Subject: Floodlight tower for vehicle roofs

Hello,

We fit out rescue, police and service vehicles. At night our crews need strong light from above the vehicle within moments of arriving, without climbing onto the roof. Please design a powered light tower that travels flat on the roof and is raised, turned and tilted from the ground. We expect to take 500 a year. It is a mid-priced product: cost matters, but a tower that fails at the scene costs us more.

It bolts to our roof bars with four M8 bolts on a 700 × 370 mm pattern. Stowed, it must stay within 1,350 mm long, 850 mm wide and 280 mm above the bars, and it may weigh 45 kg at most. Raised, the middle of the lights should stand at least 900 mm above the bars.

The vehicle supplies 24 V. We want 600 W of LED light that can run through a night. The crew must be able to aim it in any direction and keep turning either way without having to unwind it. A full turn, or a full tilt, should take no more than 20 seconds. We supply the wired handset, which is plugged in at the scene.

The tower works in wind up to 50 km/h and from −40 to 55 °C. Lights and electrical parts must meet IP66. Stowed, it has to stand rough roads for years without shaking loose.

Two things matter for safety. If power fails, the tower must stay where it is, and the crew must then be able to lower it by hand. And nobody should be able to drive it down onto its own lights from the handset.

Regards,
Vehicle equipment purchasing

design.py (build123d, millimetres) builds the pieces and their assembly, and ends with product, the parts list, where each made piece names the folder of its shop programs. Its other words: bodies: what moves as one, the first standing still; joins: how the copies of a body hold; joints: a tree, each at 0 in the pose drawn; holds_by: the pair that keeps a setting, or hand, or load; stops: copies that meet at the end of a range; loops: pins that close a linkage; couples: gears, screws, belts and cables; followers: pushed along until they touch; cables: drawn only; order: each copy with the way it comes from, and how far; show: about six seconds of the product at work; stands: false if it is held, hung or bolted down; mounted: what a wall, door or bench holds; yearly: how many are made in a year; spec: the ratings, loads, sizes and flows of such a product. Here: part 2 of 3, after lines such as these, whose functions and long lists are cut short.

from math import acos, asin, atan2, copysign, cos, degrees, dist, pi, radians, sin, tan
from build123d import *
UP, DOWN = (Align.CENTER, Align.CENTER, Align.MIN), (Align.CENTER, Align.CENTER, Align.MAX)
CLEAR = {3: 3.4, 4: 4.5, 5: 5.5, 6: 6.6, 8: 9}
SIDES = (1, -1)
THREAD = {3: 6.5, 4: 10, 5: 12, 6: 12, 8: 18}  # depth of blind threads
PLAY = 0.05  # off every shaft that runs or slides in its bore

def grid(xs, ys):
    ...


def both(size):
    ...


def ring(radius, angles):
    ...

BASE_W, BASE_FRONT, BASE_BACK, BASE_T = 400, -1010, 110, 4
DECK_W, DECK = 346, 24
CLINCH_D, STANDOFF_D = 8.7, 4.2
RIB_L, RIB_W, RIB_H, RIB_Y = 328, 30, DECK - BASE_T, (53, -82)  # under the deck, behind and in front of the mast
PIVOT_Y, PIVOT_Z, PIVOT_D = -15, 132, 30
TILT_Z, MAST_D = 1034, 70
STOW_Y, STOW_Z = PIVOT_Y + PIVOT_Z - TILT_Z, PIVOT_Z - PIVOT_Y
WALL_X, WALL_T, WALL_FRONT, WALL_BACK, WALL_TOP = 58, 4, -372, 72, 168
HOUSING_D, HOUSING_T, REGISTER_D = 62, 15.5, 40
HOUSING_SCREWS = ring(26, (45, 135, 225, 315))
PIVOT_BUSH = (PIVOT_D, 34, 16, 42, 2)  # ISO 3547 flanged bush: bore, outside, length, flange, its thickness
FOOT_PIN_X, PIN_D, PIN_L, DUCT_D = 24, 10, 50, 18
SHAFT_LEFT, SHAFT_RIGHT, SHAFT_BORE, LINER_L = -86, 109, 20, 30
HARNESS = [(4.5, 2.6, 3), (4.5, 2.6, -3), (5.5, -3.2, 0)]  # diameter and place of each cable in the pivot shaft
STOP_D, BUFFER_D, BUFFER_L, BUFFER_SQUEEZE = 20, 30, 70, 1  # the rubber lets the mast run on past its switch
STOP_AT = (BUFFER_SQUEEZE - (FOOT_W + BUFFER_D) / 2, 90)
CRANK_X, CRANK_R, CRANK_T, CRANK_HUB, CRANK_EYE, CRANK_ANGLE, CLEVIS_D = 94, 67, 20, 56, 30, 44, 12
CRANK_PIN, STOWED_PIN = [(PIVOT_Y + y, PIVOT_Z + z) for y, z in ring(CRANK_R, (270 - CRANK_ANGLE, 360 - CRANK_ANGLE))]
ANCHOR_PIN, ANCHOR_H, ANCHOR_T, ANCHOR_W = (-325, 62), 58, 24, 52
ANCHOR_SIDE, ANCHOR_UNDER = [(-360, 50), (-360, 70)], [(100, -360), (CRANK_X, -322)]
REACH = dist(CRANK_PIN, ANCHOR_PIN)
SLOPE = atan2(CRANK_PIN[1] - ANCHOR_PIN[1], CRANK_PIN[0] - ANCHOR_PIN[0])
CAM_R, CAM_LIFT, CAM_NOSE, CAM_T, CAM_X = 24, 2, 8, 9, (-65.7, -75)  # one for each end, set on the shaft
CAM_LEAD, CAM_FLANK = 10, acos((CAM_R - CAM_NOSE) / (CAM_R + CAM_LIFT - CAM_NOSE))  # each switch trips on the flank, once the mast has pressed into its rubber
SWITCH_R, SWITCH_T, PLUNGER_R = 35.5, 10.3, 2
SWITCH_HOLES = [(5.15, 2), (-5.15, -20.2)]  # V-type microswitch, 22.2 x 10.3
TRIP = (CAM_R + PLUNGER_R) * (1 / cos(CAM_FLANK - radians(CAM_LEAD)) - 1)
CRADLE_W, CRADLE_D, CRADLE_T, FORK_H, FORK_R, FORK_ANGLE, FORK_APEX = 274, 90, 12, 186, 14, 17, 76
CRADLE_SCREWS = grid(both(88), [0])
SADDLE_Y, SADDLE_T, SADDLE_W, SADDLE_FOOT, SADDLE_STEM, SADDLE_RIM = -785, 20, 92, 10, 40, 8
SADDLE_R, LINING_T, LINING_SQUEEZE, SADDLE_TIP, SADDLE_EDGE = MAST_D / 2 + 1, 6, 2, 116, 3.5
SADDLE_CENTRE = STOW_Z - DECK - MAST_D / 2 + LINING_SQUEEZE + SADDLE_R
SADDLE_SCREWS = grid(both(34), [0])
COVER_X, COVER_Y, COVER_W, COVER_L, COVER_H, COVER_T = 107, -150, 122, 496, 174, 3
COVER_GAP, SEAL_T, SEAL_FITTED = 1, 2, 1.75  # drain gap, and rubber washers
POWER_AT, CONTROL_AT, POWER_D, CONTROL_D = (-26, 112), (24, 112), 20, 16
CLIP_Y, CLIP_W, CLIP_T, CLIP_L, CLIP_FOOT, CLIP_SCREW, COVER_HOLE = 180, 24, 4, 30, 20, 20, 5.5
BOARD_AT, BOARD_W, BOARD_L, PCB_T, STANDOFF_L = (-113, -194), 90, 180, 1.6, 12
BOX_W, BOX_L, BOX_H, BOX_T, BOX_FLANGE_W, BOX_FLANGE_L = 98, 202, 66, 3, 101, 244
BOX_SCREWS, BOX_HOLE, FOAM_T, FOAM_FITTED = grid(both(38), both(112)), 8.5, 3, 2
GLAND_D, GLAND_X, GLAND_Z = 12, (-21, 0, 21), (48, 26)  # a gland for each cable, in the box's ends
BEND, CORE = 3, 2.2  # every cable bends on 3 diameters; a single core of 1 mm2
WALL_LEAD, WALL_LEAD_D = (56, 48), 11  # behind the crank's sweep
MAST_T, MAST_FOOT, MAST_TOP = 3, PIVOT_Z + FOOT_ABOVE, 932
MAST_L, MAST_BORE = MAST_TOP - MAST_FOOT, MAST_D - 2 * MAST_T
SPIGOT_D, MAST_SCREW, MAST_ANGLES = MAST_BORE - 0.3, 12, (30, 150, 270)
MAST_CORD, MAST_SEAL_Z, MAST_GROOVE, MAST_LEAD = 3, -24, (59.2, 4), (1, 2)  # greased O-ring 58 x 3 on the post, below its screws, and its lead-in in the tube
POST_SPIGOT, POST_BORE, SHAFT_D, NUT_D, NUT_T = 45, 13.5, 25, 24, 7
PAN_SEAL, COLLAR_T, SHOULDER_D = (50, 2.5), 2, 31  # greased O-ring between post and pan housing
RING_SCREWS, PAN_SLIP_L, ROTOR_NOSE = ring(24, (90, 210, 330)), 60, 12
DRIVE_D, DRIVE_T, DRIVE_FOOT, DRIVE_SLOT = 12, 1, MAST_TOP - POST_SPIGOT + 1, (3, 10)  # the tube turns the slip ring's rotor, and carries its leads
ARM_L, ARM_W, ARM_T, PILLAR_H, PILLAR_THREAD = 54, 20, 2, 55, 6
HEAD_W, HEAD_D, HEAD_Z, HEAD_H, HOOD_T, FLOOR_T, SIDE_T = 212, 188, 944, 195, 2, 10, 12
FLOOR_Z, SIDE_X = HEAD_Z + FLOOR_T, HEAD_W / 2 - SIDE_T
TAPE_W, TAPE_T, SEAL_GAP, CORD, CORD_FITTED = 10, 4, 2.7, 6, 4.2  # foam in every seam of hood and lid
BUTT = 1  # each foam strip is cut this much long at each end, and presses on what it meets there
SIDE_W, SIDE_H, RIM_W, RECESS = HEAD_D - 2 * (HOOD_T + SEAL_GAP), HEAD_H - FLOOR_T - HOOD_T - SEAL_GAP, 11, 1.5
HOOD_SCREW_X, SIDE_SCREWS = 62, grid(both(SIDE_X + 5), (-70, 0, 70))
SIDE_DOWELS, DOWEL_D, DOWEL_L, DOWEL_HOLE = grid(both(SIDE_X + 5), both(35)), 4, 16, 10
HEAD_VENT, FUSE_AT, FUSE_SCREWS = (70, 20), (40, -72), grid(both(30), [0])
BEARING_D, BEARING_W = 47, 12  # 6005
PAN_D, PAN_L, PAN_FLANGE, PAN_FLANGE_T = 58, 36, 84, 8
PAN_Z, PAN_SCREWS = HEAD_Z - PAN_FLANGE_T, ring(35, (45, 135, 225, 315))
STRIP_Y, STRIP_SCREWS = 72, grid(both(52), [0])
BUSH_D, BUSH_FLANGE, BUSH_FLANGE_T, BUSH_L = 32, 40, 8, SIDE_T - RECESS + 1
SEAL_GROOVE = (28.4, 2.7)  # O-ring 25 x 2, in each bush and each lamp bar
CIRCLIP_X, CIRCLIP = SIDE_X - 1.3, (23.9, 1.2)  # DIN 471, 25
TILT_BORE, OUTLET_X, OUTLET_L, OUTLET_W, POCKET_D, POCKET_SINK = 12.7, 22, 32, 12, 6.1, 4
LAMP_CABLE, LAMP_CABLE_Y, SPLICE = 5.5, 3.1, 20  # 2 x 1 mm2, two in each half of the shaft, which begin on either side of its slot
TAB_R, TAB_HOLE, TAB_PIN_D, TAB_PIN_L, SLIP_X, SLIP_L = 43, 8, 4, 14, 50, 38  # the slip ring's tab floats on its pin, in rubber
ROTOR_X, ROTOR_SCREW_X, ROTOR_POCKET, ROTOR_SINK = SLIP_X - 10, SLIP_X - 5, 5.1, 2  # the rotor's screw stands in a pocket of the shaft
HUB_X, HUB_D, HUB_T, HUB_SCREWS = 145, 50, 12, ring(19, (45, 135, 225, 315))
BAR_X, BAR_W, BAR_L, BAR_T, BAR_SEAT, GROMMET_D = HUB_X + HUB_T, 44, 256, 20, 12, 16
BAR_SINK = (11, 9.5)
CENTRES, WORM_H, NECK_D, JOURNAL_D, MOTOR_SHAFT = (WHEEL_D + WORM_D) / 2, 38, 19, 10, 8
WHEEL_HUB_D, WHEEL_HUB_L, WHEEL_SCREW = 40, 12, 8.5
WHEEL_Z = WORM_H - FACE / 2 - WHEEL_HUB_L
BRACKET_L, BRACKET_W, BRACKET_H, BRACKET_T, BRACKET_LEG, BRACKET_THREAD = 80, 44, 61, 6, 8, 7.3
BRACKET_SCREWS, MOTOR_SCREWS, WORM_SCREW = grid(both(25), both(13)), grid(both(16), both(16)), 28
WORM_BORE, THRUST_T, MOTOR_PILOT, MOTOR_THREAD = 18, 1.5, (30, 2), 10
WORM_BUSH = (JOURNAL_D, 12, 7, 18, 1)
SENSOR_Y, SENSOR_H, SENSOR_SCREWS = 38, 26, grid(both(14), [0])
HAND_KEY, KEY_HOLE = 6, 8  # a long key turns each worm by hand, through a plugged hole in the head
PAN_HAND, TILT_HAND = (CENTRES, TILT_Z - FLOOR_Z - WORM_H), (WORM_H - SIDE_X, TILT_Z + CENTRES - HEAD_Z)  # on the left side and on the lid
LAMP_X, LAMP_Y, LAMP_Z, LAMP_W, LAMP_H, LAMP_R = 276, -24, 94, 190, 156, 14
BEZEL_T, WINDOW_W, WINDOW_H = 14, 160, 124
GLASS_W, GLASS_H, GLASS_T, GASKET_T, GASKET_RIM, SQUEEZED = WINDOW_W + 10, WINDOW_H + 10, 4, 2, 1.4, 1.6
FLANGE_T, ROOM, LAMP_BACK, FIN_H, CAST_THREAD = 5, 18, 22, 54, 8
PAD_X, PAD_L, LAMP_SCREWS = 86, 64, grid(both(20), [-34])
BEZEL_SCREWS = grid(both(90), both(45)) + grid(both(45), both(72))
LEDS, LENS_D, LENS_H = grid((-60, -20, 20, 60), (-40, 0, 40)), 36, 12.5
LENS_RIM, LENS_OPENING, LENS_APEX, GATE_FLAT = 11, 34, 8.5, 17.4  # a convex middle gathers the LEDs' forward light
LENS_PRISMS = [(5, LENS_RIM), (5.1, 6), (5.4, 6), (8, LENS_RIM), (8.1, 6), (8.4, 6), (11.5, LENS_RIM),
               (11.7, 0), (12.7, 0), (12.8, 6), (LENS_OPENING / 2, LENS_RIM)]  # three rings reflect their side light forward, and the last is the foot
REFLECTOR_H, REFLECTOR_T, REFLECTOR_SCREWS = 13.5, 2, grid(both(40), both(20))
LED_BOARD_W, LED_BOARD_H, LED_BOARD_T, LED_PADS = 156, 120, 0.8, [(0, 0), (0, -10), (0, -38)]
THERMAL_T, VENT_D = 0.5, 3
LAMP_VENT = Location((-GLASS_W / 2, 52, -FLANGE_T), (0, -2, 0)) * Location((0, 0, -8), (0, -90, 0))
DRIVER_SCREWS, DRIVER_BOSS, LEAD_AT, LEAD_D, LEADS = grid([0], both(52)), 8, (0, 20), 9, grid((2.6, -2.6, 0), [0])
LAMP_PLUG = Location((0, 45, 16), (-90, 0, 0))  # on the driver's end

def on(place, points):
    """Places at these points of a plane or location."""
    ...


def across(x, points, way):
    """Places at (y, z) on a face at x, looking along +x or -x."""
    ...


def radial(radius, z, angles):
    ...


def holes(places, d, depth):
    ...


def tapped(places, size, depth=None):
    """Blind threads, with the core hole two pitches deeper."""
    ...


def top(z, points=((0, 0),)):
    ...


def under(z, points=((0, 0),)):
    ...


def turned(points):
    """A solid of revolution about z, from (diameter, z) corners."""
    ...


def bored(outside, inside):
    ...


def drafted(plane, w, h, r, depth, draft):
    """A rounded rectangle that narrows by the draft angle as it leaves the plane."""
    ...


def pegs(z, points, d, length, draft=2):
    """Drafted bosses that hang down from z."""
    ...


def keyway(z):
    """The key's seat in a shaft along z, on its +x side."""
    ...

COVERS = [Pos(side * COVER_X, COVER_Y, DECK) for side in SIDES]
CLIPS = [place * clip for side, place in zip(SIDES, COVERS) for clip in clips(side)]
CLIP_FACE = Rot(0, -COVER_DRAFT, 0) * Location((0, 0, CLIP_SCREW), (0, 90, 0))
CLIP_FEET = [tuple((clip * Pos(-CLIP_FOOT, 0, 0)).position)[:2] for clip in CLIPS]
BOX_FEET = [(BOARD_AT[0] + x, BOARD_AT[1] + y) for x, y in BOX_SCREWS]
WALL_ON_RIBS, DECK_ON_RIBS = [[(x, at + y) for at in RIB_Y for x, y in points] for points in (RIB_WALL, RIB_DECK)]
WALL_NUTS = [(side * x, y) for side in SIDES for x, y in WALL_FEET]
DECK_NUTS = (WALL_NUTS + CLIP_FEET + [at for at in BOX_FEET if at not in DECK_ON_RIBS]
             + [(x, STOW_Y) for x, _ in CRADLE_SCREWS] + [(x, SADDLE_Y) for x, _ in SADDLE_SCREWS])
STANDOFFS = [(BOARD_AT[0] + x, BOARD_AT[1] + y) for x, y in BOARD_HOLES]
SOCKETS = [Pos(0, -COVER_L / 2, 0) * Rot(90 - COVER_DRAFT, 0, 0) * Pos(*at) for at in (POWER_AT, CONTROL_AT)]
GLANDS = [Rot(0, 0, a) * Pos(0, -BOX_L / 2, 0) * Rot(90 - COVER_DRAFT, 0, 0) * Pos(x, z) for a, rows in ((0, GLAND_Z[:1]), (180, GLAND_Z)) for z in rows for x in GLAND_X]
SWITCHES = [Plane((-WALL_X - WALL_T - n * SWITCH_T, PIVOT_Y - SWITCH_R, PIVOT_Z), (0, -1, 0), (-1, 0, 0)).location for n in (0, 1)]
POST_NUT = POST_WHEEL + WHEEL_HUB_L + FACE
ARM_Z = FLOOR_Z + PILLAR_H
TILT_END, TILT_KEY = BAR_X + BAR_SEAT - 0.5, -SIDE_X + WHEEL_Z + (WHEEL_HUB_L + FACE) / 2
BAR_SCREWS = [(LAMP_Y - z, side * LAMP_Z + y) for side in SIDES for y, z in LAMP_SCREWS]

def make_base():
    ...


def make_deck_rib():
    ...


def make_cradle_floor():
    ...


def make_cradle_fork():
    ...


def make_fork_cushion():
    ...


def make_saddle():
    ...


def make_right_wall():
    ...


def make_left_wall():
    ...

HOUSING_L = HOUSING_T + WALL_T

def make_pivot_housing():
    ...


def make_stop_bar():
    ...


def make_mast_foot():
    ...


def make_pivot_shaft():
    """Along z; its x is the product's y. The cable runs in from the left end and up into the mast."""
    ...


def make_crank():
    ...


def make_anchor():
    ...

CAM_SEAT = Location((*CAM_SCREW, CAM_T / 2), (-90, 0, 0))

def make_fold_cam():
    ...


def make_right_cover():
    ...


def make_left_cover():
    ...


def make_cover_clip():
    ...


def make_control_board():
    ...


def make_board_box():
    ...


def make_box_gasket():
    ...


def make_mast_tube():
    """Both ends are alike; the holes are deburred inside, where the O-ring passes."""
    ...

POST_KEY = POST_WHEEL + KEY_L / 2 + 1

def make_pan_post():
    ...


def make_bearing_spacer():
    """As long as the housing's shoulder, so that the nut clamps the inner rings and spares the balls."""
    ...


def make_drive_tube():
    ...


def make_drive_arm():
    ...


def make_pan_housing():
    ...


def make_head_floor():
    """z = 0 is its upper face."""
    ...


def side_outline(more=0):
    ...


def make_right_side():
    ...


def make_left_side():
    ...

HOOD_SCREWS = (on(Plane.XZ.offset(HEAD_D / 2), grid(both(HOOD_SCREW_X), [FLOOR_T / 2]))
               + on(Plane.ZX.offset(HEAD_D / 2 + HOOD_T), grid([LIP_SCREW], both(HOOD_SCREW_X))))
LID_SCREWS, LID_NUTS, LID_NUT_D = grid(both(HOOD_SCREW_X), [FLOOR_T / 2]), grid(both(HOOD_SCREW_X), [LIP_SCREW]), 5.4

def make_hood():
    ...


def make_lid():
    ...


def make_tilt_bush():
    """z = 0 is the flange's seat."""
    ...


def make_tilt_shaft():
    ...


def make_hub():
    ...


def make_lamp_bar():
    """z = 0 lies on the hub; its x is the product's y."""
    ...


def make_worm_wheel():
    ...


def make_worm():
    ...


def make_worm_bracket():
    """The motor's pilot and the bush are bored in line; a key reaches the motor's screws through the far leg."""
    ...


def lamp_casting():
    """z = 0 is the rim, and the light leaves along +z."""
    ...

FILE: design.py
def make_lamp_housing():
    with BuildPart() as part:
        add(lamp_casting())
        with Locations((-PAD_X, 0, -FLANGE_T - 2)):
            Box(4, PAD_L + 4, 40, align=(Align.MAX, Align.CENTER, Align.MAX), mode=Mode.SUBTRACT)
        holes(across(-PAD_X, LAMP_SCREWS, -1), 6, 9)
        holes(top(0, BEZEL_SCREWS), CLEAR[3], FLANGE_T)
        holes(top(-ROOM, [LEAD_AT]), LEAD_D, LAMP_BACK - ROOM)
        holes([LAMP_VENT], VENT_D, 6)
        tapped(top(-ROOM, REFLECTOR_SCREWS) + under(-LAMP_BACK - DRIVER_BOSS, DRIVER_SCREWS), 3, CAST_THREAD)
    return part.part


LIP_Z = 2 * SQUEEZED + GLASS_T

def bezel_window():
    return drafted(Plane.XY.offset(LIP_Z), WINDOW_W, WINDOW_H, 4, BEZEL_T - LIP_Z, -22)


def bezel_casting():
    with BuildPart() as part:
        add(drafted(Plane.XY, LAMP_W, LAMP_H, LAMP_R, BEZEL_T, 3))
        fillet(part.edges().group_by(Axis.Z)[-1], 5)
        add(drafted(Plane.XY, LAMP_W - 6, LAMP_H - 6, LAMP_R - 3, BEZEL_T - 3.5, 4), mode=Mode.SUBTRACT)
        add(drafted(Plane.XY.offset(LIP_Z), WINDOW_W + 9, WINDOW_H + 9, 7, BEZEL_T - LIP_Z - 2, -4))
        pegs(BEZEL_T - 3, BEZEL_SCREWS, 7.6, BEZEL_T - 3)
        add(bezel_window(), mode=Mode.SUBTRACT)
    return part.part


def make_bezel():
    with BuildPart() as part:
        add(bezel_casting())
        tapped(under(0, BEZEL_SCREWS), 3, CAST_THREAD)
    return part.part


def make_gasket():
    """One on each face of the glass; its rim keeps the edge off the metal."""
    with BuildPart() as part:
        with BuildSketch():
            RectangleRounded(GLASS_W + 2 * GASKET_RIM, GLASS_H + 2 * GASKET_RIM, 7 + GASKET_RIM)
            RectangleRounded(WINDOW_W - 1, WINDOW_H - 1, 3, mode=Mode.SUBTRACT)
        extrude(amount=GASKET_T + GLASS_T / 2 - 0.4)
        add(window().moved(Pos(0, 0, GASKET_T)), mode=Mode.SUBTRACT)
    return part.part


def make_led_board(t=LED_BOARD_T):
    with BuildPart() as part:
        with BuildSketch():
            RectangleRounded(LED_BOARD_W, LED_BOARD_H, 4)
        extrude(amount=t)
        holes(top(t, REFLECTOR_SCREWS), 3.2, t)
        holes(top(t, [LEAD_AT]), LEAD_D, t)
    return part.part


def make_thermal_pad():
    return make_led_board(THERMAL_T)


def lens_seat():
    return turned([(0, REFLECTOR_H - REFLECTOR_T), (LENS_D + 0.3, REFLECTOR_H - REFLECTOR_T), (LENS_D + 0.2, LENS_H), (0, LENS_H)])


def make_reflector():
    """The silver mask that holds the lenses down by their rims. z = 0 stands on the LED board."""
    plate = REFLECTOR_H - REFLECTOR_T
    with BuildPart() as part:
        add(drafted(Plane.XY.offset(plate), WINDOW_W, WINDOW_H, 5, REFLECTOR_T, 2))
        pegs(plate, REFLECTOR_SCREWS, 7.4, plate, 1)
        with Locations(*LEDS):
            add(lens_seat(), mode=Mode.SUBTRACT)
        holes(top(REFLECTOR_H, LEDS), LENS_OPENING, REFLECTOR_T)
        with Locations(*REFLECTOR_SCREWS):
            Cone(1.85, 1.7, REFLECTOR_H, align=UP, mode=Mode.SUBTRACT)
    return part.part


def make_lens():
    """A stepped collimator that stands over four LEDs, and gives a beam of about 35 degrees by total reflection."""
    with BuildPart() as part:
        with BuildSketch(Plane.XZ):
            with BuildLine():
                TangentArc((0, LENS_APEX), LENS_PRISMS[0], tangent=(1, 0))
                Polyline(*LENS_PRISMS, (LENS_D / 2, LENS_RIM), (LENS_D / 2, LENS_H), (0, LENS_H), (0, LENS_APEX))
            make_face()
        revolve(axis=Axis.Z)
        split(bisect_by=Plane.YZ.offset(GATE_FLAT), keep=Keep.BOTTOM)
    return part.part


# Bought parts

def screw(size, length, kind="button"):
    """ISO 7380 button head, ISO 4762 cap head or ISO 4026 set screw."""
    d, k, key = {"button": {4: (7.6, 2.2, 2.5), 5: (9.5, 2.75, 3), 6: (10.5, 3.3, 4), 8: (14, 4.4, 5)}, "set": {5: (5, 0, 2.5), 6: (6, 0, 3)},
                 "cap": {3: (5.5, 3, 2.5), 4: (7, 4, 3), 5: (8.5, 5, 4), 6: (10, 6, 5)}}[kind][size]
    head = {"button": [(size, 0), (d, 0), (d, 0.15 * k), (0.9 * d, 0.4 * k), (0.45 * d, k)], "set": [(size, 0)], "cap": [(size, 0), (d, 0), (d, 0.9 * k), (0.9 * d, k)]}[kind]
    with BuildPart() as part:
        add(turned([(0, -length), (0.8 * size, -length), (size, 0.1 * size - length), *head, (0, k)]))
        with BuildSketch(Plane.XY.offset(k)):
            RegularPolygon(key / 2, 6, major_radius=False)
        extrude(amount=-0.4 * size, mode=Mode.SUBTRACT)
    return part.part


def sleeve(bore, d, length):
    return turned([(bore, 0), (d, 0), (d, length), (bore, length)])


def flanged(bore, d, length, flange, t):
    """z = 0 is the flange's seat."""
    return turned([(bore, t), (flange, t), (flange, 0), (d, 0), (d, t - length), (bore, t - length)])


def clinch_nut(size, shank, d, height):
    return flanged(size, shank, height + 0.9, d, height)


def spring_pin(d, length):
    return turned([(d / 2, 0), (0.9 * d, 0), (d, d / 5), (d, length - d / 5), (0.9 * d, length), (d / 2, length)])


def grommet(d, grip, leads=()):
    """One that seals has a tight hole for each lead (diameter, x, y)."""
    with BuildPart() as part:
        add(flanged(0, round(1.09 * d, 1) if leads else d + 0.8, grip + 1.5, d + 4, 1.5))
        for size, x, y in [(0.9 * lead, x, y) for lead, x, y in leads] or [(d - 4, 0, 0)]:
            holes(top(1.5, [(x, y)]), size, grip + 1.5)
    return part.part


def outlet_sleeve():
    with BuildPart() as part:
        with BuildSketch():
            SlotOverall(OUTLET_L + 0.3, OUTLET_W + 0.3)
            SlotOverall(OUTLET_L - 2, OUTLET_W - 2, mode=Mode.SUBTRACT)
        extrude(amount=7.5)
    return part.part


def saddle_lining():
    with BuildPart() as part:
        with BuildSketch():
            with Locations((0, SADDLE_CENTRE)):
                Circle(SADDLE_R + LINING_T)
                Circle(SADDLE_R, mode=Mode.SUBTRACT)
            Rectangle(SADDLE_W, SADDLE_TIP - SADDLE_EDGE, align=(Align.CENTER, Align.MIN), mode=Mode.INTERSECT)
        extrude(amount=SADDLE_T / 2, both=True)
    return part.part


def gland():
    with BuildPart() as part:
        add(thin_nut(GLAND_D, 15, 3.5))
        add(bored([(GLAND_D, -8), (GLAND_D, 5.5), (16.7, 5.5), (16.7, 16), (15.9, 17), (GLAND_D, 22)], [(6.6, -8), (6.6, 22)]))
    return part.part


def pillar():
    with BuildPart() as part:
        with BuildSketch():
            RegularPolygon(3.5, 6, major_radius=False)
        extrude(amount=PILLAR_H)
        Cylinder(2, PILLAR_THREAD, align=DOWN)
        holes(top(PILLAR_H), 4, THREAD[4])
    return part.part

def thin_nut(size, flats, height):
    with BuildPart() as part:
        with BuildSketch():
            RegularPolygon(flats / 2, 6, major_radius=False)
            Circle(size / 2, mode=Mode.SUBTRACT)
        extrude(amount=height)
    return part.part


def e_clip():
    with BuildPart() as part:
        with BuildSketch():
            Circle(9.25)
            Circle(4.5, mode=Mode.SUBTRACT)
            Rectangle(10, 7.6, align=(Align.MIN, Align.CENTER), mode=Mode.SUBTRACT)
        extrude(amount=1.1)
    return part.part


def clevis(part_from, part_to, slot_from, slot_to):
    """A fork on the actuator's axis (z), round a pin along x at z = 0."""
    with BuildPart() as part:
        with Locations((0, 0, part_from)):
            Box(40, 26, part_to - part_from, align=UP)
        with Locations((0, 0, slot_from)):
            Box(CRANK_T + 1, 26, slot_to - slot_from, align=UP, mode=Mode.SUBTRACT)
        holes(across(20, [(0, 0)], 1), CLEVIS_D, 40)
    return part.part


def actuator():
    with BuildPart() as part:
        add(clevis(-12, 22, -12, 18))
        with BuildSketch(Plane.XY.offset(22)):
            with Locations((0, -26)):
                SlotOverall(98, 46, rotation=90)
        extrude(amount=40)
        with Locations((0, 0, 62)):
            Cylinder(19, REACH - 119, align=UP)
        with Locations((0, -51, 62)):
            Cylinder(22, 110, align=UP)
        holes(top(REACH - 57), 22.1, REACH - 104)
        with BuildSketch(Plane.XY.offset(22)):
            with Locations((0, -51)):
                RegularPolygon(3, 6, major_radius=False)  # a hex key winds it by hand
        extrude(amount=8, mode=Mode.SUBTRACT)
    return part.part


def actuator_rod():
    with BuildPart() as part:
        add(clevis(-54, 12, -46, 12))
        with Locations((0, 0, -54)):
            Cylinder(11, REACH - 104, align=DOWN)
    return part.part


def limit_switch():
    with BuildPart() as part:
        with Locations((0, -9.1)):
            Box(15.9, 27.8, SWITCH_T, align=UP)
        holes(top(SWITCH_T, SWITCH_HOLES), 3.1, SWITCH_T)
        holes(across(-8, [(0, SWITCH_T / 2)], -1), 2 * PLUNGER_R + 0.1, 8)
    return part.part


def plunger():
    with BuildPart() as part:
        with Locations((0, 0, PLUNGER_R)):
            Sphere(PLUNGER_R)
            Cylinder(PLUNGER_R, 6, align=UP)
    return part.part


def gear_motor():
    """z is the output shaft; z = 0 the mounting face."""
    with BuildPart() as part:
        with BuildSketch():
            with Locations((0, 8)):
                RectangleRounded(44, 60, 4)
        extrude(amount=36)
        with Locations(Location((0, 38, 18), (-90, 0, 0))):
            Cylinder(15.5, 52, align=UP)
        Cylinder((MOTOR_PILOT[0] - PLAY) / 2, MOTOR_PILOT[1], align=DOWN)
        holes(under(0, MOTOR_SCREWS), 4, MOTOR_THREAD)
        holes(under(-MOTOR_PILOT[1]), MOTOR_SHAFT + 0.1, 20 + MOTOR_PILOT[1])
    return part.part


def motor_shaft():
    with BuildPart() as part:
        with Locations((0, 0, 20)):
            Cylinder(MOTOR_SHAFT / 2 - 0.01, 40, align=DOWN)
        with Locations((0, MOTOR_SHAFT / 2, -5)):
            Box(MOTOR_SHAFT, 2, 15, align=DOWN, mode=Mode.SUBTRACT)
    return part.part

def block(w, l, h, screws, ear=None):
    """A potted unit or terminal strip on two M3 screws, which bear on its top or on ears."""
    with BuildPart() as part:
        Box(w, l, h, align=UP)
        fillet(part.edges().filter_by(Axis.Z), 2)
        if ear:
            with Locations(*top(ear, screws)):
                Box(*((14, l) if screws[0][0] else (w, 14)), h, align=UP, mode=Mode.SUBTRACT)
        holes(top(h, screws), CLEAR[3], h)
    return part.part


def park_sensor():
    """A light barrier across a slot; long holes let it be set with the head in the cradle."""
    with BuildPart() as part:
        with BuildSketch():
            RectangleRounded(40, 14, 2)
            with Locations(*SENSOR_SCREWS):
                SlotOverall(CLEAR[3] + 3, CLEAR[3], mode=Mode.SUBTRACT)
        extrude(amount=4.5)
        Box(7, 14, SENSOR_H, align=UP)
        with Locations((0, 0, SENSOR_H)):
            Box(7, 5, 9, align=DOWN, mode=Mode.SUBTRACT)
    return part.part


def led_driver():
    with BuildPart() as part:
        add(block(40, 116, 28, DRIVER_SCREWS, 2))
        holes([LAMP_PLUG], 10, 8)
    return part.part


def pan_slip_ring():
    with BuildPart() as part:
        add(turned([(0, -PAN_SLIP_L), (38, -PAN_SLIP_L), (38, -4), (57, -4), (57, 0), (10, 0), (10, -4), (16, -4), (16, -50), (0, -50)]))
        holes(top(0, RING_SCREWS), CLEAR[4], 4)
    return part.part


def pan_ring_rotor():
    """Its lug stands in the drive tube's slot."""
    with BuildPart() as part:
        add(turned([(0, -49.9), (15.8, -49.9), (15.8, -4.1), (9.8, -4.1), (9.8, ROTOR_NOSE), (0, ROTOR_NOSE)]))
        with Locations((0, 0, 0.1)):
            Box(DRIVE_D / 2, DRIVE_SLOT[0] - 0.2, 8, align=(Align.MIN, Align.CENTER, Align.MIN))
    return part.part


def tilt_slip_ring():
    with BuildPart() as part:
        add(turned([(34.1, 0), (66, 0), (66, SLIP_L), (34.1, SLIP_L)]))
        with Locations((0, TAB_R - 4, SLIP_L)):
            Box(14, 22, 2, align=UP)
        holes(top(SLIP_L + 2, [(0, TAB_R)]), TAB_HOLE, 2)
    return part.part


def slip_ring_rotor():
    with BuildPart() as part:
        add(turned([(SHAFT_D, -10), (40, -10), (40, -0.1), (34, -0.1), (34, SLIP_L), (SHAFT_D, SLIP_L)]))
        holes(radial(20, -5, [90]), 5, 20)
    return part.part


def power_socket():
    with BuildPart() as part:
        with BuildSketch():
            RectangleRounded(28, 30, 4)
        extrude(amount=5)
        add(turned([(0, -24), (POWER_D, -24), (POWER_D, 0), (24, 0), (24, 15), (27, 15), (27, 21), (25, 23), (0, 23)]))
        with Locations((0, 14, 5), (0, -14, 5)):
            Box(14, 5, 16, align=UP)
    return part.part


def control_socket():
    with BuildPart() as part:
        add(turned([(0, -16), (CONTROL_D, -16), (CONTROL_D, 0), (21, 0), (21, 2), (CONTROL_D, 2), (CONTROL_D, 8), (13, 8), (13, 1), (0, 1)]))
        with Locations(*top(1, ring(3.5, (45, 135, 225, 315)))):
            Cylinder(0.75, 5, align=UP)
    return part.part


def hood_seal():
    """Laid flush with the side plate's inner face, where the lid and floor seals end on it."""
    with BuildPart() as part:
        with BuildSketch(Plane.YZ):
            add(side_outline(TAPE_T) - side_outline())
        extrude(amount=TAPE_W / 2, both=True)
        extrude(part.faces().group_by(Axis.Z)[0], amount=BUTT)
    return part.part


def window():
    with BuildPart() as part:
        with BuildSketch():
            RectangleRounded(GLASS_W, GLASS_H, 7)
        extrude(amount=GLASS_T)
    return part.part


def circlip():
    with BuildPart() as part:
        add(sleeve(CIRCLIP[0], 31, CIRCLIP[1]))
        Box(20, 3, 3, align=(Align.MIN, Align.CENTER, Align.CENTER), mode=Mode.SUBTRACT)
    return part.part


HERE = Location()
PIVOT = Plane((0, PIVOT_Y, PIVOT_Z), (0, 1, 0), (1, 0, 0)).location
CRANK = PIVOT * Location((0, 0, CRANK_X), (0, 0, 270 - CRANK_ANGLE))
CAMS = [Plane((x, PIVOT_Y, PIVOT_Z), (0, -1, 0), (-1, 0, 0)).location * Rot(0, 0, a) for x, a in zip(CAM_X, (-CAM_LEAD, 90 + CAM_LEAD))]
ACTUATOR = Pos(CRANK_X, *ANCHOR_PIN) * Rot(degrees(SLOPE) - 90, 0, 0)
PAN, TILT = Pos(0, 0, FLOOR_Z), Plane((-SIDE_X, 0, TILT_Z), (0, -1, 0), (1, 0, 0)).location
BOX = Pos(*BOARD_AT, DECK + FOAM_FITTED)
LID = Location((0, HEAD_D / 2, HEAD_Z), (90, 0, 0))
DRIVES = [PAN, TILT]
BRACKETS = [drive * Pos(0, -CENTRES) for drive in DRIVES]
WORMS = [bracket * Pos(0, 0, WORM_H) * Plane.YZ.location for bracket in BRACKETS]
MOTORS = [worm * Pos(0, 0, BRACKET_L / 2) for worm in WORMS]
WHEELS = [drive * Pos(0, 0, WHEEL_Z) for drive in DRIVES]
TILT_SHAFT = TILT * Pos(0, 0, SIDE_X)
ENDS = [Plane((0, 0, TILT_Z), (0, 1, 0), (side, 0, 0)).location for side in SIDES]
HUBS = [end * Location((0, 0, HUB_X), (0, 0, 180)) for end in ENDS]
BARS = [end * Pos(0, 0, BAR_X) for end in ENDS]
LAMPS = [Plane((side * LAMP_X, LAMP_Y, TILT_Z + z), (side, 0, 0), (0, -1, 0)).location for side in SIDES for z in both(LAMP_Z)]
LED_Z, DRIVER_Z = THERMAL_T + LED_BOARD_T - ROOM, -LAMP_BACK - DRIVER_BOSS
DRIVERS = [lamp * Location((0, 0, DRIVER_Z), (180, 0, a)) for lamp, a in zip(LAMPS, (0, 180, 180, 0))]  # each plug faces the tilt axis
RIGHT, FORKS = Rot(0, 0, 180) * TILT, [Plane((x, STOW_Y, DECK), (0, 1, 0), (1, 0, 0)).location for x in (CRADLE_W / 2 - CRADLE_T, -CRADLE_W / 2)]
SADDLE = Location((0, SADDLE_Y, DECK), (90, 0, 0))


def each(frames, places):
    return [frame * place for frame in frames for place in places]


def outside_walls(at):
    return [place for side in SIDES for place in across(side * (WALL_X + WALL_T), [at], side)]


def fit(part, places):
    return [place * part for place in places]


if __name__ == "__main__":
    m3 = {length: screw(3, length, "cap") for length in (8, 10, 12, 20, 25)}
    clevis_pin = turned([(0, 3), (17, 3), (17, 0), (CLEVIS_D - PLAY, 0), (CLEVIS_D - PLAY, -40.3), (9, -40.3), (9, -41.45), (CLEVIS_D - PLAY, -41.45), (CLEVIS_D - PLAY, -43.5), (0, -43.5)])
    blind_nut = turned([(4, -0.9), (LID_NUT_D, -0.9), (LID_NUT_D, 0), (7.9, 0), (7.9, 2), (5.2, 2), (5.2, 10), (0, 10), (0, 9), (4, 9)])
    clevis_pins = across(CRANK_X + 20, [ANCHOR_PIN, CRANK_PIN], 1)
    housings = [p for side in SIDES for p in across(side * (WALL_X - HOUSING_T), [(PIVOT_Y, PIVOT_Z)], side)]
    bearings = top(PAN_Z) + top(PAN_Z + PAN_L - BEARING_W)
    bushes = each(ENDS, top(HEAD_W / 2 - RECESS))
    assembly = Compound(children=[
        HERE * make_base(),  # Base-1
        *fit(clinch_nut(6, CLINCH_D, 11, 4), under(DECK - BASE_T, DECK_NUTS)),  # Deck nut
        *fit(sleeve(3, STANDOFF_D, STANDOFF_L), top(DECK - BASE_T, STANDOFFS)),  # Standoff
        *fit(make_deck_rib(), top(0, grid([0], RIB_Y))),  # Deck rib
        *fit(screw(6, 20), top(DECK, [at for at in DECK_ON_RIBS if at not in BOX_FEET]) + top(DECK + WALL_T, WALL_ON_RIBS)),  # Rib screw, nylon patch
        Pos(0, STOW_Y, DECK) * make_cradle_floor(),  # Cradle floor-1
        *fit(make_cradle_fork(), FORKS),  # Cradle fork
        *fit(make_fork_cushion(), FORKS),  # Fork cushion
        SADDLE * make_saddle(),  # Saddle-1
        SADDLE * saddle_lining(),  # Saddle lining-1
        *fit(screw(6, 20), on(Pos(0, STOW_Y, DECK + CRADLE_T), CRADLE_SCREWS) + on(Pos(0, SADDLE_Y, DECK + SADDLE_FOOT), SADDLE_SCREWS)),  # Rest screw, nylon patch
        HERE * make_right_wall(),  # Right wall-1
        HERE * make_left_wall(),  # Left wall-1
        *fit(screw(6, 16), top(DECK + WALL_T, WALL_NUTS) + top(DECK + CLIP_T, CLIP_FEET)),  # Deck screw, nylon patch
        *fit(make_pivot_housing(), housings),  # Pivot housing
        *fit(flanged(*PIVOT_BUSH), each(housings, under(0))),  # Pivot bush
        *fit(screw(5, 16), each(housings, top(HOUSING_L, HOUSING_SCREWS))),  # Housing screw, nylon patch
        *fit(grommet(WALL_LEAD_D, WALL_T), outside_walls(WALL_LEAD)),  # Wall grommet
        *fit(make_stop_bar(), across(0, [STOP_AT], 1)),  # Stop bar
        *fit(sleeve(STOP_D - 0.4, BUFFER_D, BUFFER_L), across(-BUFFER_L / 2, [STOP_AT], 1)),  # Stop buffer
        HERE * make_anchor(),  # Anchor-1
        *fit(screw(8, 20), outside_walls(STOP_AT) + across(WALL_X, ANCHOR_SIDE, -1) + under(DECK - BASE_T, ANCHOR_UNDER)),  # Frame screw, nylon patch
        Pos(0, 0, PIVOT_Z) * make_mast_foot(),  # Mast foot-1
        PIVOT * make_pivot_shaft(),  # Pivot shaft-1
        CRANK * make_crank(),  # Crank-1
        *fit(spring_pin(PIN_D, PIN_L), [PIVOT * radial(-PIN_L / 2, FOOT_PIN_X, [0])[0], CRANK * radial(-PIN_L / 2, 0, [90])[0]]),  # Cross pin
        *fit(make_fold_cam(), CAMS),  # Fold cam
        *fit(m3[20], each(CAMS, [CAM_SEAT])),  # Cam screw, nylon patch
        *fit(limit_switch(), SWITCHES),  # Limit switch
        *fit(plunger(), [switch * across(CAM_R + lift - SWITCH_R, [(0, SWITCH_T / 2)], 1)[0] for switch, lift in zip(SWITCHES, (TRIP, 0))]),  # Switch plunger
        *fit(m3[25], on(SWITCHES[1] * Pos(0, 0, SWITCH_T), SWITCH_HOLES)),  # Switch screw, nylon patch
        *fit(grommet(SHAFT_BORE, 12, HARNESS), across(SHAFT_LEFT, [(PIVOT_Y, PIVOT_Z)], -1)),  # Shaft grommet
        Pos(0, PIVOT_Y, MAST_FOOT - LINER_L) * sleeve(DUCT_D - 3, DUCT_D + 0.3, LINER_L),  # Duct liner-1
        ACTUATOR * actuator(),  # Actuator-1
        ACTUATOR * Pos(0, 0, REACH) * actuator_rod(),  # Actuator rod-1
        *fit(clevis_pin, clevis_pins),  # Clevis pin
        *fit(e_clip(), each(clevis_pins, top(-41.42))),  # Pin clip
        Pos(*BOARD_AT, DECK - BASE_T + STANDOFF_L) * make_control_board(),  # Control board-1
        *fit(m3[8], top(DECK - BASE_T + STANDOFF_L + PCB_T, STANDOFFS)),  # Board screw, nylon patch
        BOX * Pos(0, 0, -(FOAM_T + FOAM_FITTED) / 2) * make_box_gasket(),  # Box gasket-1
        BOX * make_board_box(),  # Board box-1
        *fit(flanged(6.4, 8, FOAM_FITTED + BOX_T + 1, 14, 1), each([BOX], top(BOX_T, BOX_SCREWS))),  # Box spacer
        *fit(screw(6, 20), each([BOX], top(BOX_T + 1, BOX_SCREWS))),  # Box screw, nylon patch
        *fit(sleeve(GLAND_D, 15, SEAL_T), each(each([BOX], GLANDS), top((SEAL_FITTED - SEAL_T) / 2))),  # Gland washer
        *fit(gland(), each(each([BOX], GLANDS), top(SEAL_FITTED))),  # Cable gland
        *fit(thin_nut(GLAND_D, 15, 3), each(each([BOX], GLANDS), under(-BOX_T))),  # Gland nut
        *fit(make_cover_clip(), CLIPS),  # Cover clip
        COVERS[0] * make_right_cover(),  # Right cover-1
        COVERS[1] * make_left_cover(),  # Left cover-1
        *fit(sleeve(4.3, 9, SEAL_T), each(CLIPS, [CLIP_FACE * Pos(0, 0, COVER_T)])),  # Cover washer
        *fit(screw(4, 10), each(CLIPS, [CLIP_FACE * Pos(0, 0, COVER_T + SEAL_FITTED)])),  # Cover screw, nylon patch
        COVERS[1] * SOCKETS[0] * sleeve(POWER_D, 28, SEAL_T),  # Power socket seal-1
        COVERS[1] * SOCKETS[0] * Pos(0, 0, SEAL_FITTED) * power_socket(),  # Power socket-1
        COVERS[1] * SOCKETS[0] * Location((0, 0, -COVER_T), (180, 0, 30)) * thin_nut(POWER_D, 30, 10),  # Power socket nut-1
        COVERS[1] * SOCKETS[1] * sleeve(CONTROL_D, 21, SEAL_T),  # Control socket seal-1

        COVERS[1] * SOCKETS[1] * Pos(0, 0, SEAL_FITTED) * control_socket(),  # Control socket-1
        COVERS[1] * SOCKETS[1] * under(-COVER_T)[0] * thin_nut(CONTROL_D, 24, 8),  # Control socket nut-1
        Pos(0, 0, MAST_FOOT) * make_mast_tube(),  # Mast tube-1
        *fit(screw(6, 12), radial(MAST_D / 2, MAST_FOOT + MAST_SCREW, MAST_ANGLES) + radial(MAST_D / 2, MAST_TOP - MAST_SCREW, MAST_ANGLES)),  # Mast screw, nylon patch
        Pos(0, 0, MAST_TOP) * make_pan_post(),  # Pan post-1
        Pos(0, 0, MAST_TOP + MAST_SEAL_Z) * Torus((MAST_GROOVE[0] + MAST_BORE) / 4, MAST_CORD / 2),  # Mast seal-1
        Pos(0, 0, (MAST_TOP + COLLAR_T + PAN_Z) / 2) * Torus(sum(PAN_SEAL) / 2, PAN_SEAL[1] / 2),  # Pan seal-1
        Pos(0, 0, MAST_TOP - POST_SPIGOT) * pan_slip_ring(),  # Pan slip ring-1
        Pos(0, 0, MAST_TOP - POST_SPIGOT) * pan_ring_rotor(),  # Pan ring rotor-1
        Pos(0, 0, DRIVE_FOOT) * make_drive_tube(),  # Drive tube-1
        Pos(0, 0, ARM_Z) * make_drive_arm(),  # Drive arm-1
        Pos(0, 0, ARM_Z + ARM_T) * flanged(9, DRIVE_D - 2 * DRIVE_T + 0.3, 8, DRIVE_D, 1),  # Tube bush-1
        Pos(0, ARM_L, FLOOR_Z) * pillar(),  # Arm pillar-1
        Pos(0, ARM_L, ARM_Z + ARM_T) * screw(4, 10),  # Arm screw, nylon patch-1
        *fit(screw(4, 12, "cap"), under(MAST_TOP - POST_SPIGOT - 4, RING_SCREWS)),  # Slip ring screw, nylon patch
        *fit(sleeve(SHAFT_D, 32, BEARING_W), bearings),  # Bearing inner ring
        *fit(turned([(32.1, 0.3), (40, 0.3), (40, 0), (BEARING_D, 0), (BEARING_D, BEARING_W), (40, BEARING_W), (40, BEARING_W - 0.3), (32.1, BEARING_W - 0.3)]), bearings),  # Bearing outer ring

        Pos(0, 0, PAN_Z + BEARING_W) * make_bearing_spacer(),  # Bearing spacer-1
        Pos(0, 0, MAST_TOP + POST_NUT) * sleeve(NUT_D, 36, NUT_T),  # Shaft nut-1
        Pos(0, 0, PAN_Z) * make_pan_housing(),  # Pan housing-1
        PAN * make_head_floor(),  # Head floor-1
        *fit(screw(5, 16), top(FLOOR_Z, PAN_SCREWS)),  # Pan screw, nylon patch
        *fit(keyway(0), [Pos(0, 0, MAST_TOP + POST_KEY), TILT_SHAFT * Pos(0, 0, TILT_KEY)]),  # Key
        *fit(make_worm_wheel(), WHEELS),  # Worm wheel
        *fit(screw(5, 8, "set"), each(WHEELS, radial((SHAFT_D - PLAY) / 2 + 8, WHEEL_SCREW, [180]))),  # Wheel screw, nylon patch
        *fit(make_worm_bracket(), BRACKETS),  # Worm bracket
        *fit(screw(5, 12), each(BRACKETS, top(BRACKET_T, BRACKET_SCREWS))),  # Bracket screw, nylon patch
        *fit(flanged(*WORM_BUSH), each(WORMS, top(BRACKET_LEG - BRACKET_L / 2))),  # Worm bush
        *fit(make_worm(), WORMS),  # Worm
        *fit(screw(5, 6, "set"), each(WORMS, radial(MOTOR_SHAFT / 2 + 5, WORM_SCREW, [90]))),  # Worm screw, nylon patch
        *fit(sleeve(MOTOR_SHAFT + 0.1, 18, THRUST_T), each(MOTORS, top(-MOTOR_PILOT[1] - THRUST_T))),  # Thrust washer
        *fit(gear_motor(), MOTORS),  # Gear motor
        *fit(motor_shaft(), MOTORS),  # Motor shaft
        *fit(screw(4, 16), each(MOTORS, under(-BRACKET_LEG, MOTOR_SCREWS))),  # Motor screw, nylon patch
        *fit(park_sensor(), each(DRIVES, [Pos(0, SENSOR_Y)])),  # Park sensor
        *fit(m3[10], each(DRIVES, on(Pos(0, SENSOR_Y, 4.5), SENSOR_SCREWS))),  # Sensor screw, nylon patch
        PAN * Pos(0, STRIP_Y) * block(114, 24, 18, STRIP_SCREWS, 7),  # Terminal strip-1
        RIGHT * Pos(*FUSE_AT) * block(70, 30, 28, FUSE_SCREWS, 7),  # Fuse block-1
        *fit(m3[12], on(Pos(0, STRIP_Y, FLOOR_Z + 7), STRIP_SCREWS) + on(RIGHT * Pos(*FUSE_AT, 7), FUSE_SCREWS)),  # Strip screw, nylon patch
        RIGHT * make_right_side(),  # Right side-1
        TILT * make_left_side(),  # Left side-1
        *fit(screw(5, 20), under(HEAD_Z, SIDE_SCREWS)),  # Side screw, nylon patch
        *fit(spring_pin(DOWEL_D, DOWEL_L), top(FLOOR_Z - DOWEL_L / 2, SIDE_DOWELS)),  # Side dowel
        *fit(make_tilt_bush(), bushes),  # Tilt bush
        *fit(Torus(13.5, 1), each(bushes, top(BUSH_FLANGE_T / 2)) + each(BARS, top(SEAL_GROOVE[1] / 2))),  # Shaft seal
        TILT_SHAFT * make_tilt_shaft(),  # Tilt shaft-1
        TILT_SHAFT * radial(5.5, OUTLET_X, [0])[0] * outlet_sleeve(),  # Cable bush-1
        *fit(circlip(), each(ENDS, top(CIRCLIP_X - CIRCLIP[1]))),  # Circlip
        ENDS[0] * Pos(0, 0, SLIP_X) * tilt_slip_ring(),  # Tilt slip ring-1
        ENDS[0] * Pos(0, 0, SLIP_X) * slip_ring_rotor(),  # Slip ring rotor-1
        ENDS[0] * radial((SHAFT_D - PLAY) / 2 - ROTOR_SINK + 8, ROTOR_SCREW_X, [90])[0] * screw(5, 8, "set"),  # Rotor screw, nylon patch-1
        RIGHT * Pos(0, -TAB_R, -TAB_PIN_L / 2) * spring_pin(TAB_PIN_D, TAB_PIN_L),  # Tab pin-1
        ENDS[0] * Pos(0, TAB_R, SLIP_X + SLIP_L + 2) * grommet(TAB_HOLE, 2, [(TAB_PIN_D, 0, 0)]),  # Tab grommet-1
        *fit(hood_seal(), top(FLOOR_Z, grid(both(SIDE_X + TAPE_W / 2), [0]))),  # Hood seal
        Pos(0, 0, HEAD_Z) * make_hood(),  # Hood-1
        LID * make_lid(),  # Lid-1
        Pos(0, HEAD_D / 2 - TAPE_W / 2, HEAD_Z + HEAD_H - HOOD_T) * Box(2 * (SIDE_X + BUTT), TAPE_W, TAPE_T, align=DOWN),  # Lid seal-1
        *fit(Box(2 * (SIDE_X + BUTT), CORD, CORD, align=UP), top(FLOOR_Z, grid([0], both(HEAD_D / 2 - HOOD_T - CORD_FITTED + CORD / 2)))),  # Floor seal
        *fit(blind_nut, on(LID * Pos(0, 0, HOOD_T), LID_NUTS)),  # Lid nut
        *fit(flanged(0, round(1.09 * KEY_HOLE, 1), SIDE_T - RECESS + 1.5, KEY_HOLE + 4, 1.5), each([TILT], under(RECESS - SIDE_T, [PAN_HAND])) + each([LID], under(0, [TILT_HAND]))),  # Hole plug
        *fit(screw(4, 10), each([Pos(0, 0, HEAD_Z)], HOOD_SCREWS) + each([LID], under(0, LID_SCREWS))),  # Hood screw, nylon patch
        *fit(make_hub(), HUBS),  # Hub
        *fit(screw(6, 16, "set"), each(HUBS, radial((SHAFT_D - PLAY) / 2 - POCKET_SINK + 16, HUB_T / 2, [0]))),  # Set screw, nylon patch
        *fit(make_lamp_bar(), BARS),  # Lamp bar
        *fit(screw(5, 30), each(BARS, top(BAR_T, HUB_SCREWS))),  # Hub screw, nylon patch
        *fit(grommet(GROMMET_D, BAR_T - BAR_SEAT, [(LAMP_CABLE, x, 0) for x in both(LAMP_CABLE_Y)]), each(BARS, top(BAR_T))),  # Bar grommet
        *fit(screw(6, 30, "cap"), each(BARS, under(BAR_SINK[1], BAR_SCREWS))),  # Lamp screw, nylon patch
        *fit(make_lamp_housing(), LAMPS),  # Lamp housing
        *fit(grommet(LEAD_D, LAMP_BACK - ROOM, [(CORE, *at) for at in LEADS]), each(LAMPS, under(-LAMP_BACK, [LEAD_AT]))),  # Lead grommet
        *fit(Cylinder(5, 0.3, align=UP), each(LAMPS, [LAMP_VENT]) + each([BOX], top(BOX_H)) + top(FLOOR_Z, [HEAD_VENT])),  # Membrane vent
        *fit(make_thermal_pad(), each(LAMPS, top(-ROOM))),  # Thermal pad
        *fit(make_led_board(), each(LAMPS, top(THERMAL_T - ROOM))),  # LED board
        *fit(make_reflector(), each(LAMPS, top(LED_Z))),  # Reflector
        *fit(m3[20], each(LAMPS, top(LED_Z + REFLECTOR_H, REFLECTOR_SCREWS))),  # Reflector screw, nylon patch
        *fit(make_lens(), each(LAMPS, top(LED_Z, LEDS))),  # Lens
        *fit(make_gasket(), each(LAMPS, top(-(GASKET_T - SQUEEZED) / 2) + under(LIP_Z + (GASKET_T - SQUEEZED) / 2))),  # Gasket
        *fit(window(), each(LAMPS, top(SQUEEZED))),  # Window
        *fit(make_bezel(), LAMPS),  # Bezel
        *fit(m3[12], each(LAMPS, under(-FLANGE_T, BEZEL_SCREWS))),  # Bezel screw, nylon patch
        *fit(led_driver(), DRIVERS),  # LED driver
        *fit(turned([(0, -8), (10, -8), (10, 0), (14, 0), (14, 17), (12, 18), (0, 18)]), each(DRIVERS, [LAMP_PLUG])),  # Lamp plug
        *fit(m3[8], each(LAMPS, under(DRIVER_Z - 2, DRIVER_SCREWS))),  # Driver screw, nylon patch
    ])


def listed(name):
    """A patch all round locks every screw against the shaking of the road, and seals its thread."""
    return name + ", nylon patch" * name.endswith("screw")


def named(name, first, last=None):
    return [f"{listed(name)}-{n}" for n in range(first, (last or first) + 1)]


def nth(name, n, count=1):
    """The copies of a piece in the nth of several like groups."""
    return named(name, (n - 1) * count + 1, n * count)


def put(copies, way, travel=40):
    return {"put": [copies] if isinstance(copies, str) else copies, "from": list(way), "travel": travel}


def group(name, *steps):
    return {"group": name, "steps": list(steps)}


def way(frame, *direction):
    return [round(v, 5) for v in (frame * Pos(*direction)).position - frame.position]


def point(frame, *at):
    return [round(v, 3) for v in (frame * Pos(*at)).position]


def made(folder, material, finish):
    return {"folder": folder, "material": material, "finish": finish}


def bought(name, finish="stainless steel", **more):
    return {"bought": name, "finish": finish, **more}


def thread(d, pitch, start, end, male=True):
    return {"male": male, "d": d, "pitch": pitch, "from": list(start), "to": list(end)}


X, Y, Z, NX, NY, NZ = (1, 0, 0), (0, 1, 0), (0, 0, 1), (-1, 0, 0), (0, -1, 0), (0, 0, -1)
SHEET, BAR, STAINLESS, WHITE = "aluminium 5052-H32", "aluminium 6061-T6", "stainless steel 304", "#e4e4e0 paint"
ACTUATOR_NAME = "linear actuator 24 V 10 A, 6000 N push and pull, 100 mm stroke, at least 8 mm/s at full load, self-locking screw, overload cut-out, hex-key override, IP66"
MOTOR_NAME = "right-angle bevel gear motor 24 V 1 A 24 W, 0.9 Nm at 180 rpm, can be turned back by its shaft, with suppression"  # by 0.5 Nm at most
SWITCH_NAME, SLIP_NAME = "sealed microswitch 24 V 5 A, plunger", "through-bore slip ring 25 mm, 8 x 10 A"
CAPSULE_NAME = "capsule slip ring 38 mm, 2 x 30 A and 8 x 2 A"


def lamp_steps(n):
    return group(f"lamp {n}", {"put": nth("Lamp housing", n)}, put(nth("Lead grommet", n), Y, 70), put(nth("Membrane vent", n), way(LAMPS[n - 1] * LAMP_VENT, *Z)),
                 put(nth("Thermal pad", n), NY), put(nth("LED board", n), NY),
                 put(nth("Lens", n, 12), NY), put(nth("Reflector", n), NY), put(nth("Reflector screw", n, 4), NY), put(f"Gasket-{2 * n - 1}", NY), put(nth("Window", n), NY), put(f"Gasket-{2 * n}", NY),
                 put(nth("Bezel", n), NY), put(nth("Bezel screw", n, 8), Y, 80), put(nth("LED driver", n), Y, 60), put(nth("Driver screw", n, 2), Y, 60))


def wing_steps(n, out, back):
    return [lamp_steps(2 * n - 1), lamp_steps(2 * n),
            group(f"wing {n}", {"put": nth("Lamp bar", n)}, put(nth("Bar grommet", n), out), put(nth("Shaft seal", n + 2), back), put(nth("Hub", n), back), put(nth("Hub screw", n, 4), out),
                  put(f"@lamp {2 * n - 1}", out), put(f"@lamp {2 * n}", out), put(nth("Lamp screw", n, 4), back, 50)),
            put(f"@wing {n}", out), put(nth("Set screw", n), NY), put(nth("Lamp plug", 2 * n - 1), NZ, 10), put(nth("Lamp plug", 2 * n), Z, 10)]


def drive_steps(n):
    frame = BRACKETS[n - 1]
    along, back = way(frame, *X), way(frame, *NX)
    return [group(f"motor {n}", {"put": nth("Gear motor", n) + nth("Motor shaft", n)}, put(nth("Thrust washer", n), back), put(nth("Worm", n), back), put(nth("Worm screw", n), way(frame, *Z))),
            group(f"drive {n}", {"put": nth("Worm bracket", n)}, put(nth("Worm bush", n), along, 15), put(f"@motor {n}", along, 90),
                  *[{"put": nth("Motor screw", 2 * n - k, 2), "path": [way(frame, -18, 0, 0), way(frame, 0, 30 * side, 0)]} for k, side in ((1, 1), (0, -1))]),
            put(f"@drive {n}", way(frame, *NY), 60), put(nth("Bracket screw", n, 4), way(frame, *Z), 14)]


def wall_steps(n, name, out, back):
    return group(name, {"put": [name + "-1"]}, put(nth("Pivot housing", n), back), put(nth("Pivot bush", n), back), put(nth("Housing screw", n, 4), out),
                 put(nth("Wall grommet", n), out))


def cam_steps(n):
    return put(nth("Fold cam", n), NX), put(nth("Cam screw", n), way(CAMS[n - 1], *Y)), put(nth("Limit switch", n) + nth("Switch plunger", n), NY)


def sensor_steps(n, up):
    return put(nth("Park sensor", n), up), put(nth("Sensor screw", n, 2), up)


def side_steps(n, name, out, *more):
    return [group(f"bush {n}", {"put": nth("Tilt bush", n)}, put(nth("Shaft seal", n), out)),
            group(name, {"put": [name + "-1"]}, put(f"@bush {n}", out), put(nth("Hood seal", n), Z, 200), *more), put("@" + name, out, 90)]


def mast_screws(first):
    return [put(nth("Mast screw", first + k), (*at, 0)) for k, at in enumerate(ring(1, MAST_ANGLES))]


ORDER = [
    {"put": ["Base-1"]}, put(named("Deck nut", 1, len(DECK_NUTS)), NZ, 10), put(named("Standoff", 1, 6), NZ, 15),
    put(named("Deck rib", 1, 2), NZ), put(named("Rib screw", 1, 6), Z),
    group("cradle", {"put": ["Cradle floor-1"]}, put("Cradle fork-1", X), put("Cradle fork-2", NX)),
    put("@cradle", Z), put(named("Fork cushion", 1, 2), X), put("Saddle-1", Z), put(named("Rest screw", 1, 4), Z, 30), put("Saddle lining-1", Z),
    group("stop", {"put": ["Stop bar-1"]}, put("Stop buffer-1", X, 100)),
    wall_steps(1, "Right wall", X, NX), wall_steps(2, "Left wall", NX, X),

    group("pivot", {"put": ["Mast foot-1"]}, put("Pivot shaft-1", X, 130), put("Cross pin-1", NY, 60), put("Duct liner-1", Z, 100), put("@Right wall", X, 110), put("@stop", NX, 110),
          put("@Left wall", NX, 90), put(nth("Frame screw", 1), X), put(nth("Frame screw", 2), NX), put("Crank-1", X), put("Cross pin-2", way(CRANK, *NY), 60),
          *cam_steps(1), *cam_steps(2), put(named("Switch screw", 1, 2), NX), put("Shaft grommet-1", NX), put("Anchor-1", X), put(named("Frame screw", 3, 4), NX, 30)),
    put("@pivot", Z), put(named("Deck screw", 1, 4) + named("Rib screw", 7, 14), Z, 30), put(named("Frame screw", 5, 6), NZ, 25),
    put(["Actuator-1", "Actuator rod-1"], Z, 130), put(named("Clevis pin", 1, 2), X, 50), put(named("Pin clip", 1, 2), Z),
    put("Control board-1", Z), put(named("Board screw", 1, 6), Z), put("Box gasket-1", Z),
    group("box", {"put": ["Board box-1"]}, put(nth("Membrane vent", 5), Z),
          *[put(named(name, first, last), way(GLANDS[first - 1], *side), 15) for first, last in ((1, 3), (4, 9)) for name, side in (("Gland washer", Z), ("Cable gland", Z), ("Gland nut", NZ))]),
    put("@box", Z, 60), put(named("Box spacer", 1, 4), Z), put(named("Box screw", 1, 4), Z), put(named("Cover clip", 1, 6), Z), put(named("Deck screw", 5, 10), Z),
    put("Mast tube-1", Z, 70), *mast_screws(1),
    group("pan bearing", {"put": ["Pan housing-1"]}, put(["Bearing inner ring-1", "Bearing outer ring-1"], NZ), put("Bearing spacer-1", Z), put(["Bearing inner ring-2", "Bearing outer ring-2"], Z),
          put("Head floor-1", Z), put(named("Pan screw", 1, 4), Z), *sensor_steps(1, Z), put(nth("Membrane vent", 6), Z)),
    group("rotor drive", {"put": ["Drive tube-1"]}, put("Drive arm-1", Z), put("Tube bush-1", Z)),
    group("tilt shaft", {"put": ["Tilt shaft-1"]}, put("Cable bush-1", NY), put("Key-2", NY), put("Worm wheel-2", NX, 130), put(nth("Wheel screw", 2), Y),
          put(["Tilt slip ring-1", "Slip ring rotor-1"], X, 140), put(nth("Rotor screw", 1), Z), put("Tab grommet-1", X), put("Circlip-1", NZ, 40), put("Circlip-2", Z, 40),
          *side_steps(1, "Right side", X, put("Tab pin-1", NX), put("Fuse block-1", NX), put(named("Strip screw", 3, 4), NX)),
          *side_steps(2, "Left side", NX, put("Hole plug-1", NX), *sensor_steps(2, X)), *drive_steps(2)),
    group("head", {"put": ["Pan post-1"]}, put("Mast seal-1", NZ), put("Pan seal-1", Z, 90), put(["Pan slip ring-1", "Pan ring rotor-1"], NZ), put(named("Slip ring screw", 1, 3), NZ, 70), put("@pan bearing", Z, 90),
          put("Key-1", X, 20), put("Worm wheel-1", Z, 50), put("Shaft nut-1", Z), put(nth("Wheel screw", 1), NX), *drive_steps(1),
          put("Terminal strip-1", Z), put(named("Strip screw", 1, 2), Z), put("Arm pillar-1", Z), put("@rotor drive", Z, 130), put(nth("Arm screw", 1), Z),
          put("@tilt shaft", Z, 150), put(named("Side screw", 1, 6), NZ), put(named("Side dowel", 1, 4), NZ)),
    put("@head", Z, 120), *mast_screws(4), *wing_steps(1, X, NX), *wing_steps(2, NX, X),
    group("lid", {"put": ["Lid-1"]}, put(named("Lid nut", 1, 2), NY), put("Hole plug-2", Y)), put("Floor seal-1", Y), put("Floor seal-2", NY), put("@lid", Y), put(named("Hood screw", 5, 6), Y),
    group("hood", {"put": ["Hood-1"]}, put("Lid seal-1", NZ)), put("@hood", Z, 200), put(named("Hood screw", 1, 2), NY), put(named("Hood screw", 3, 4), Y),
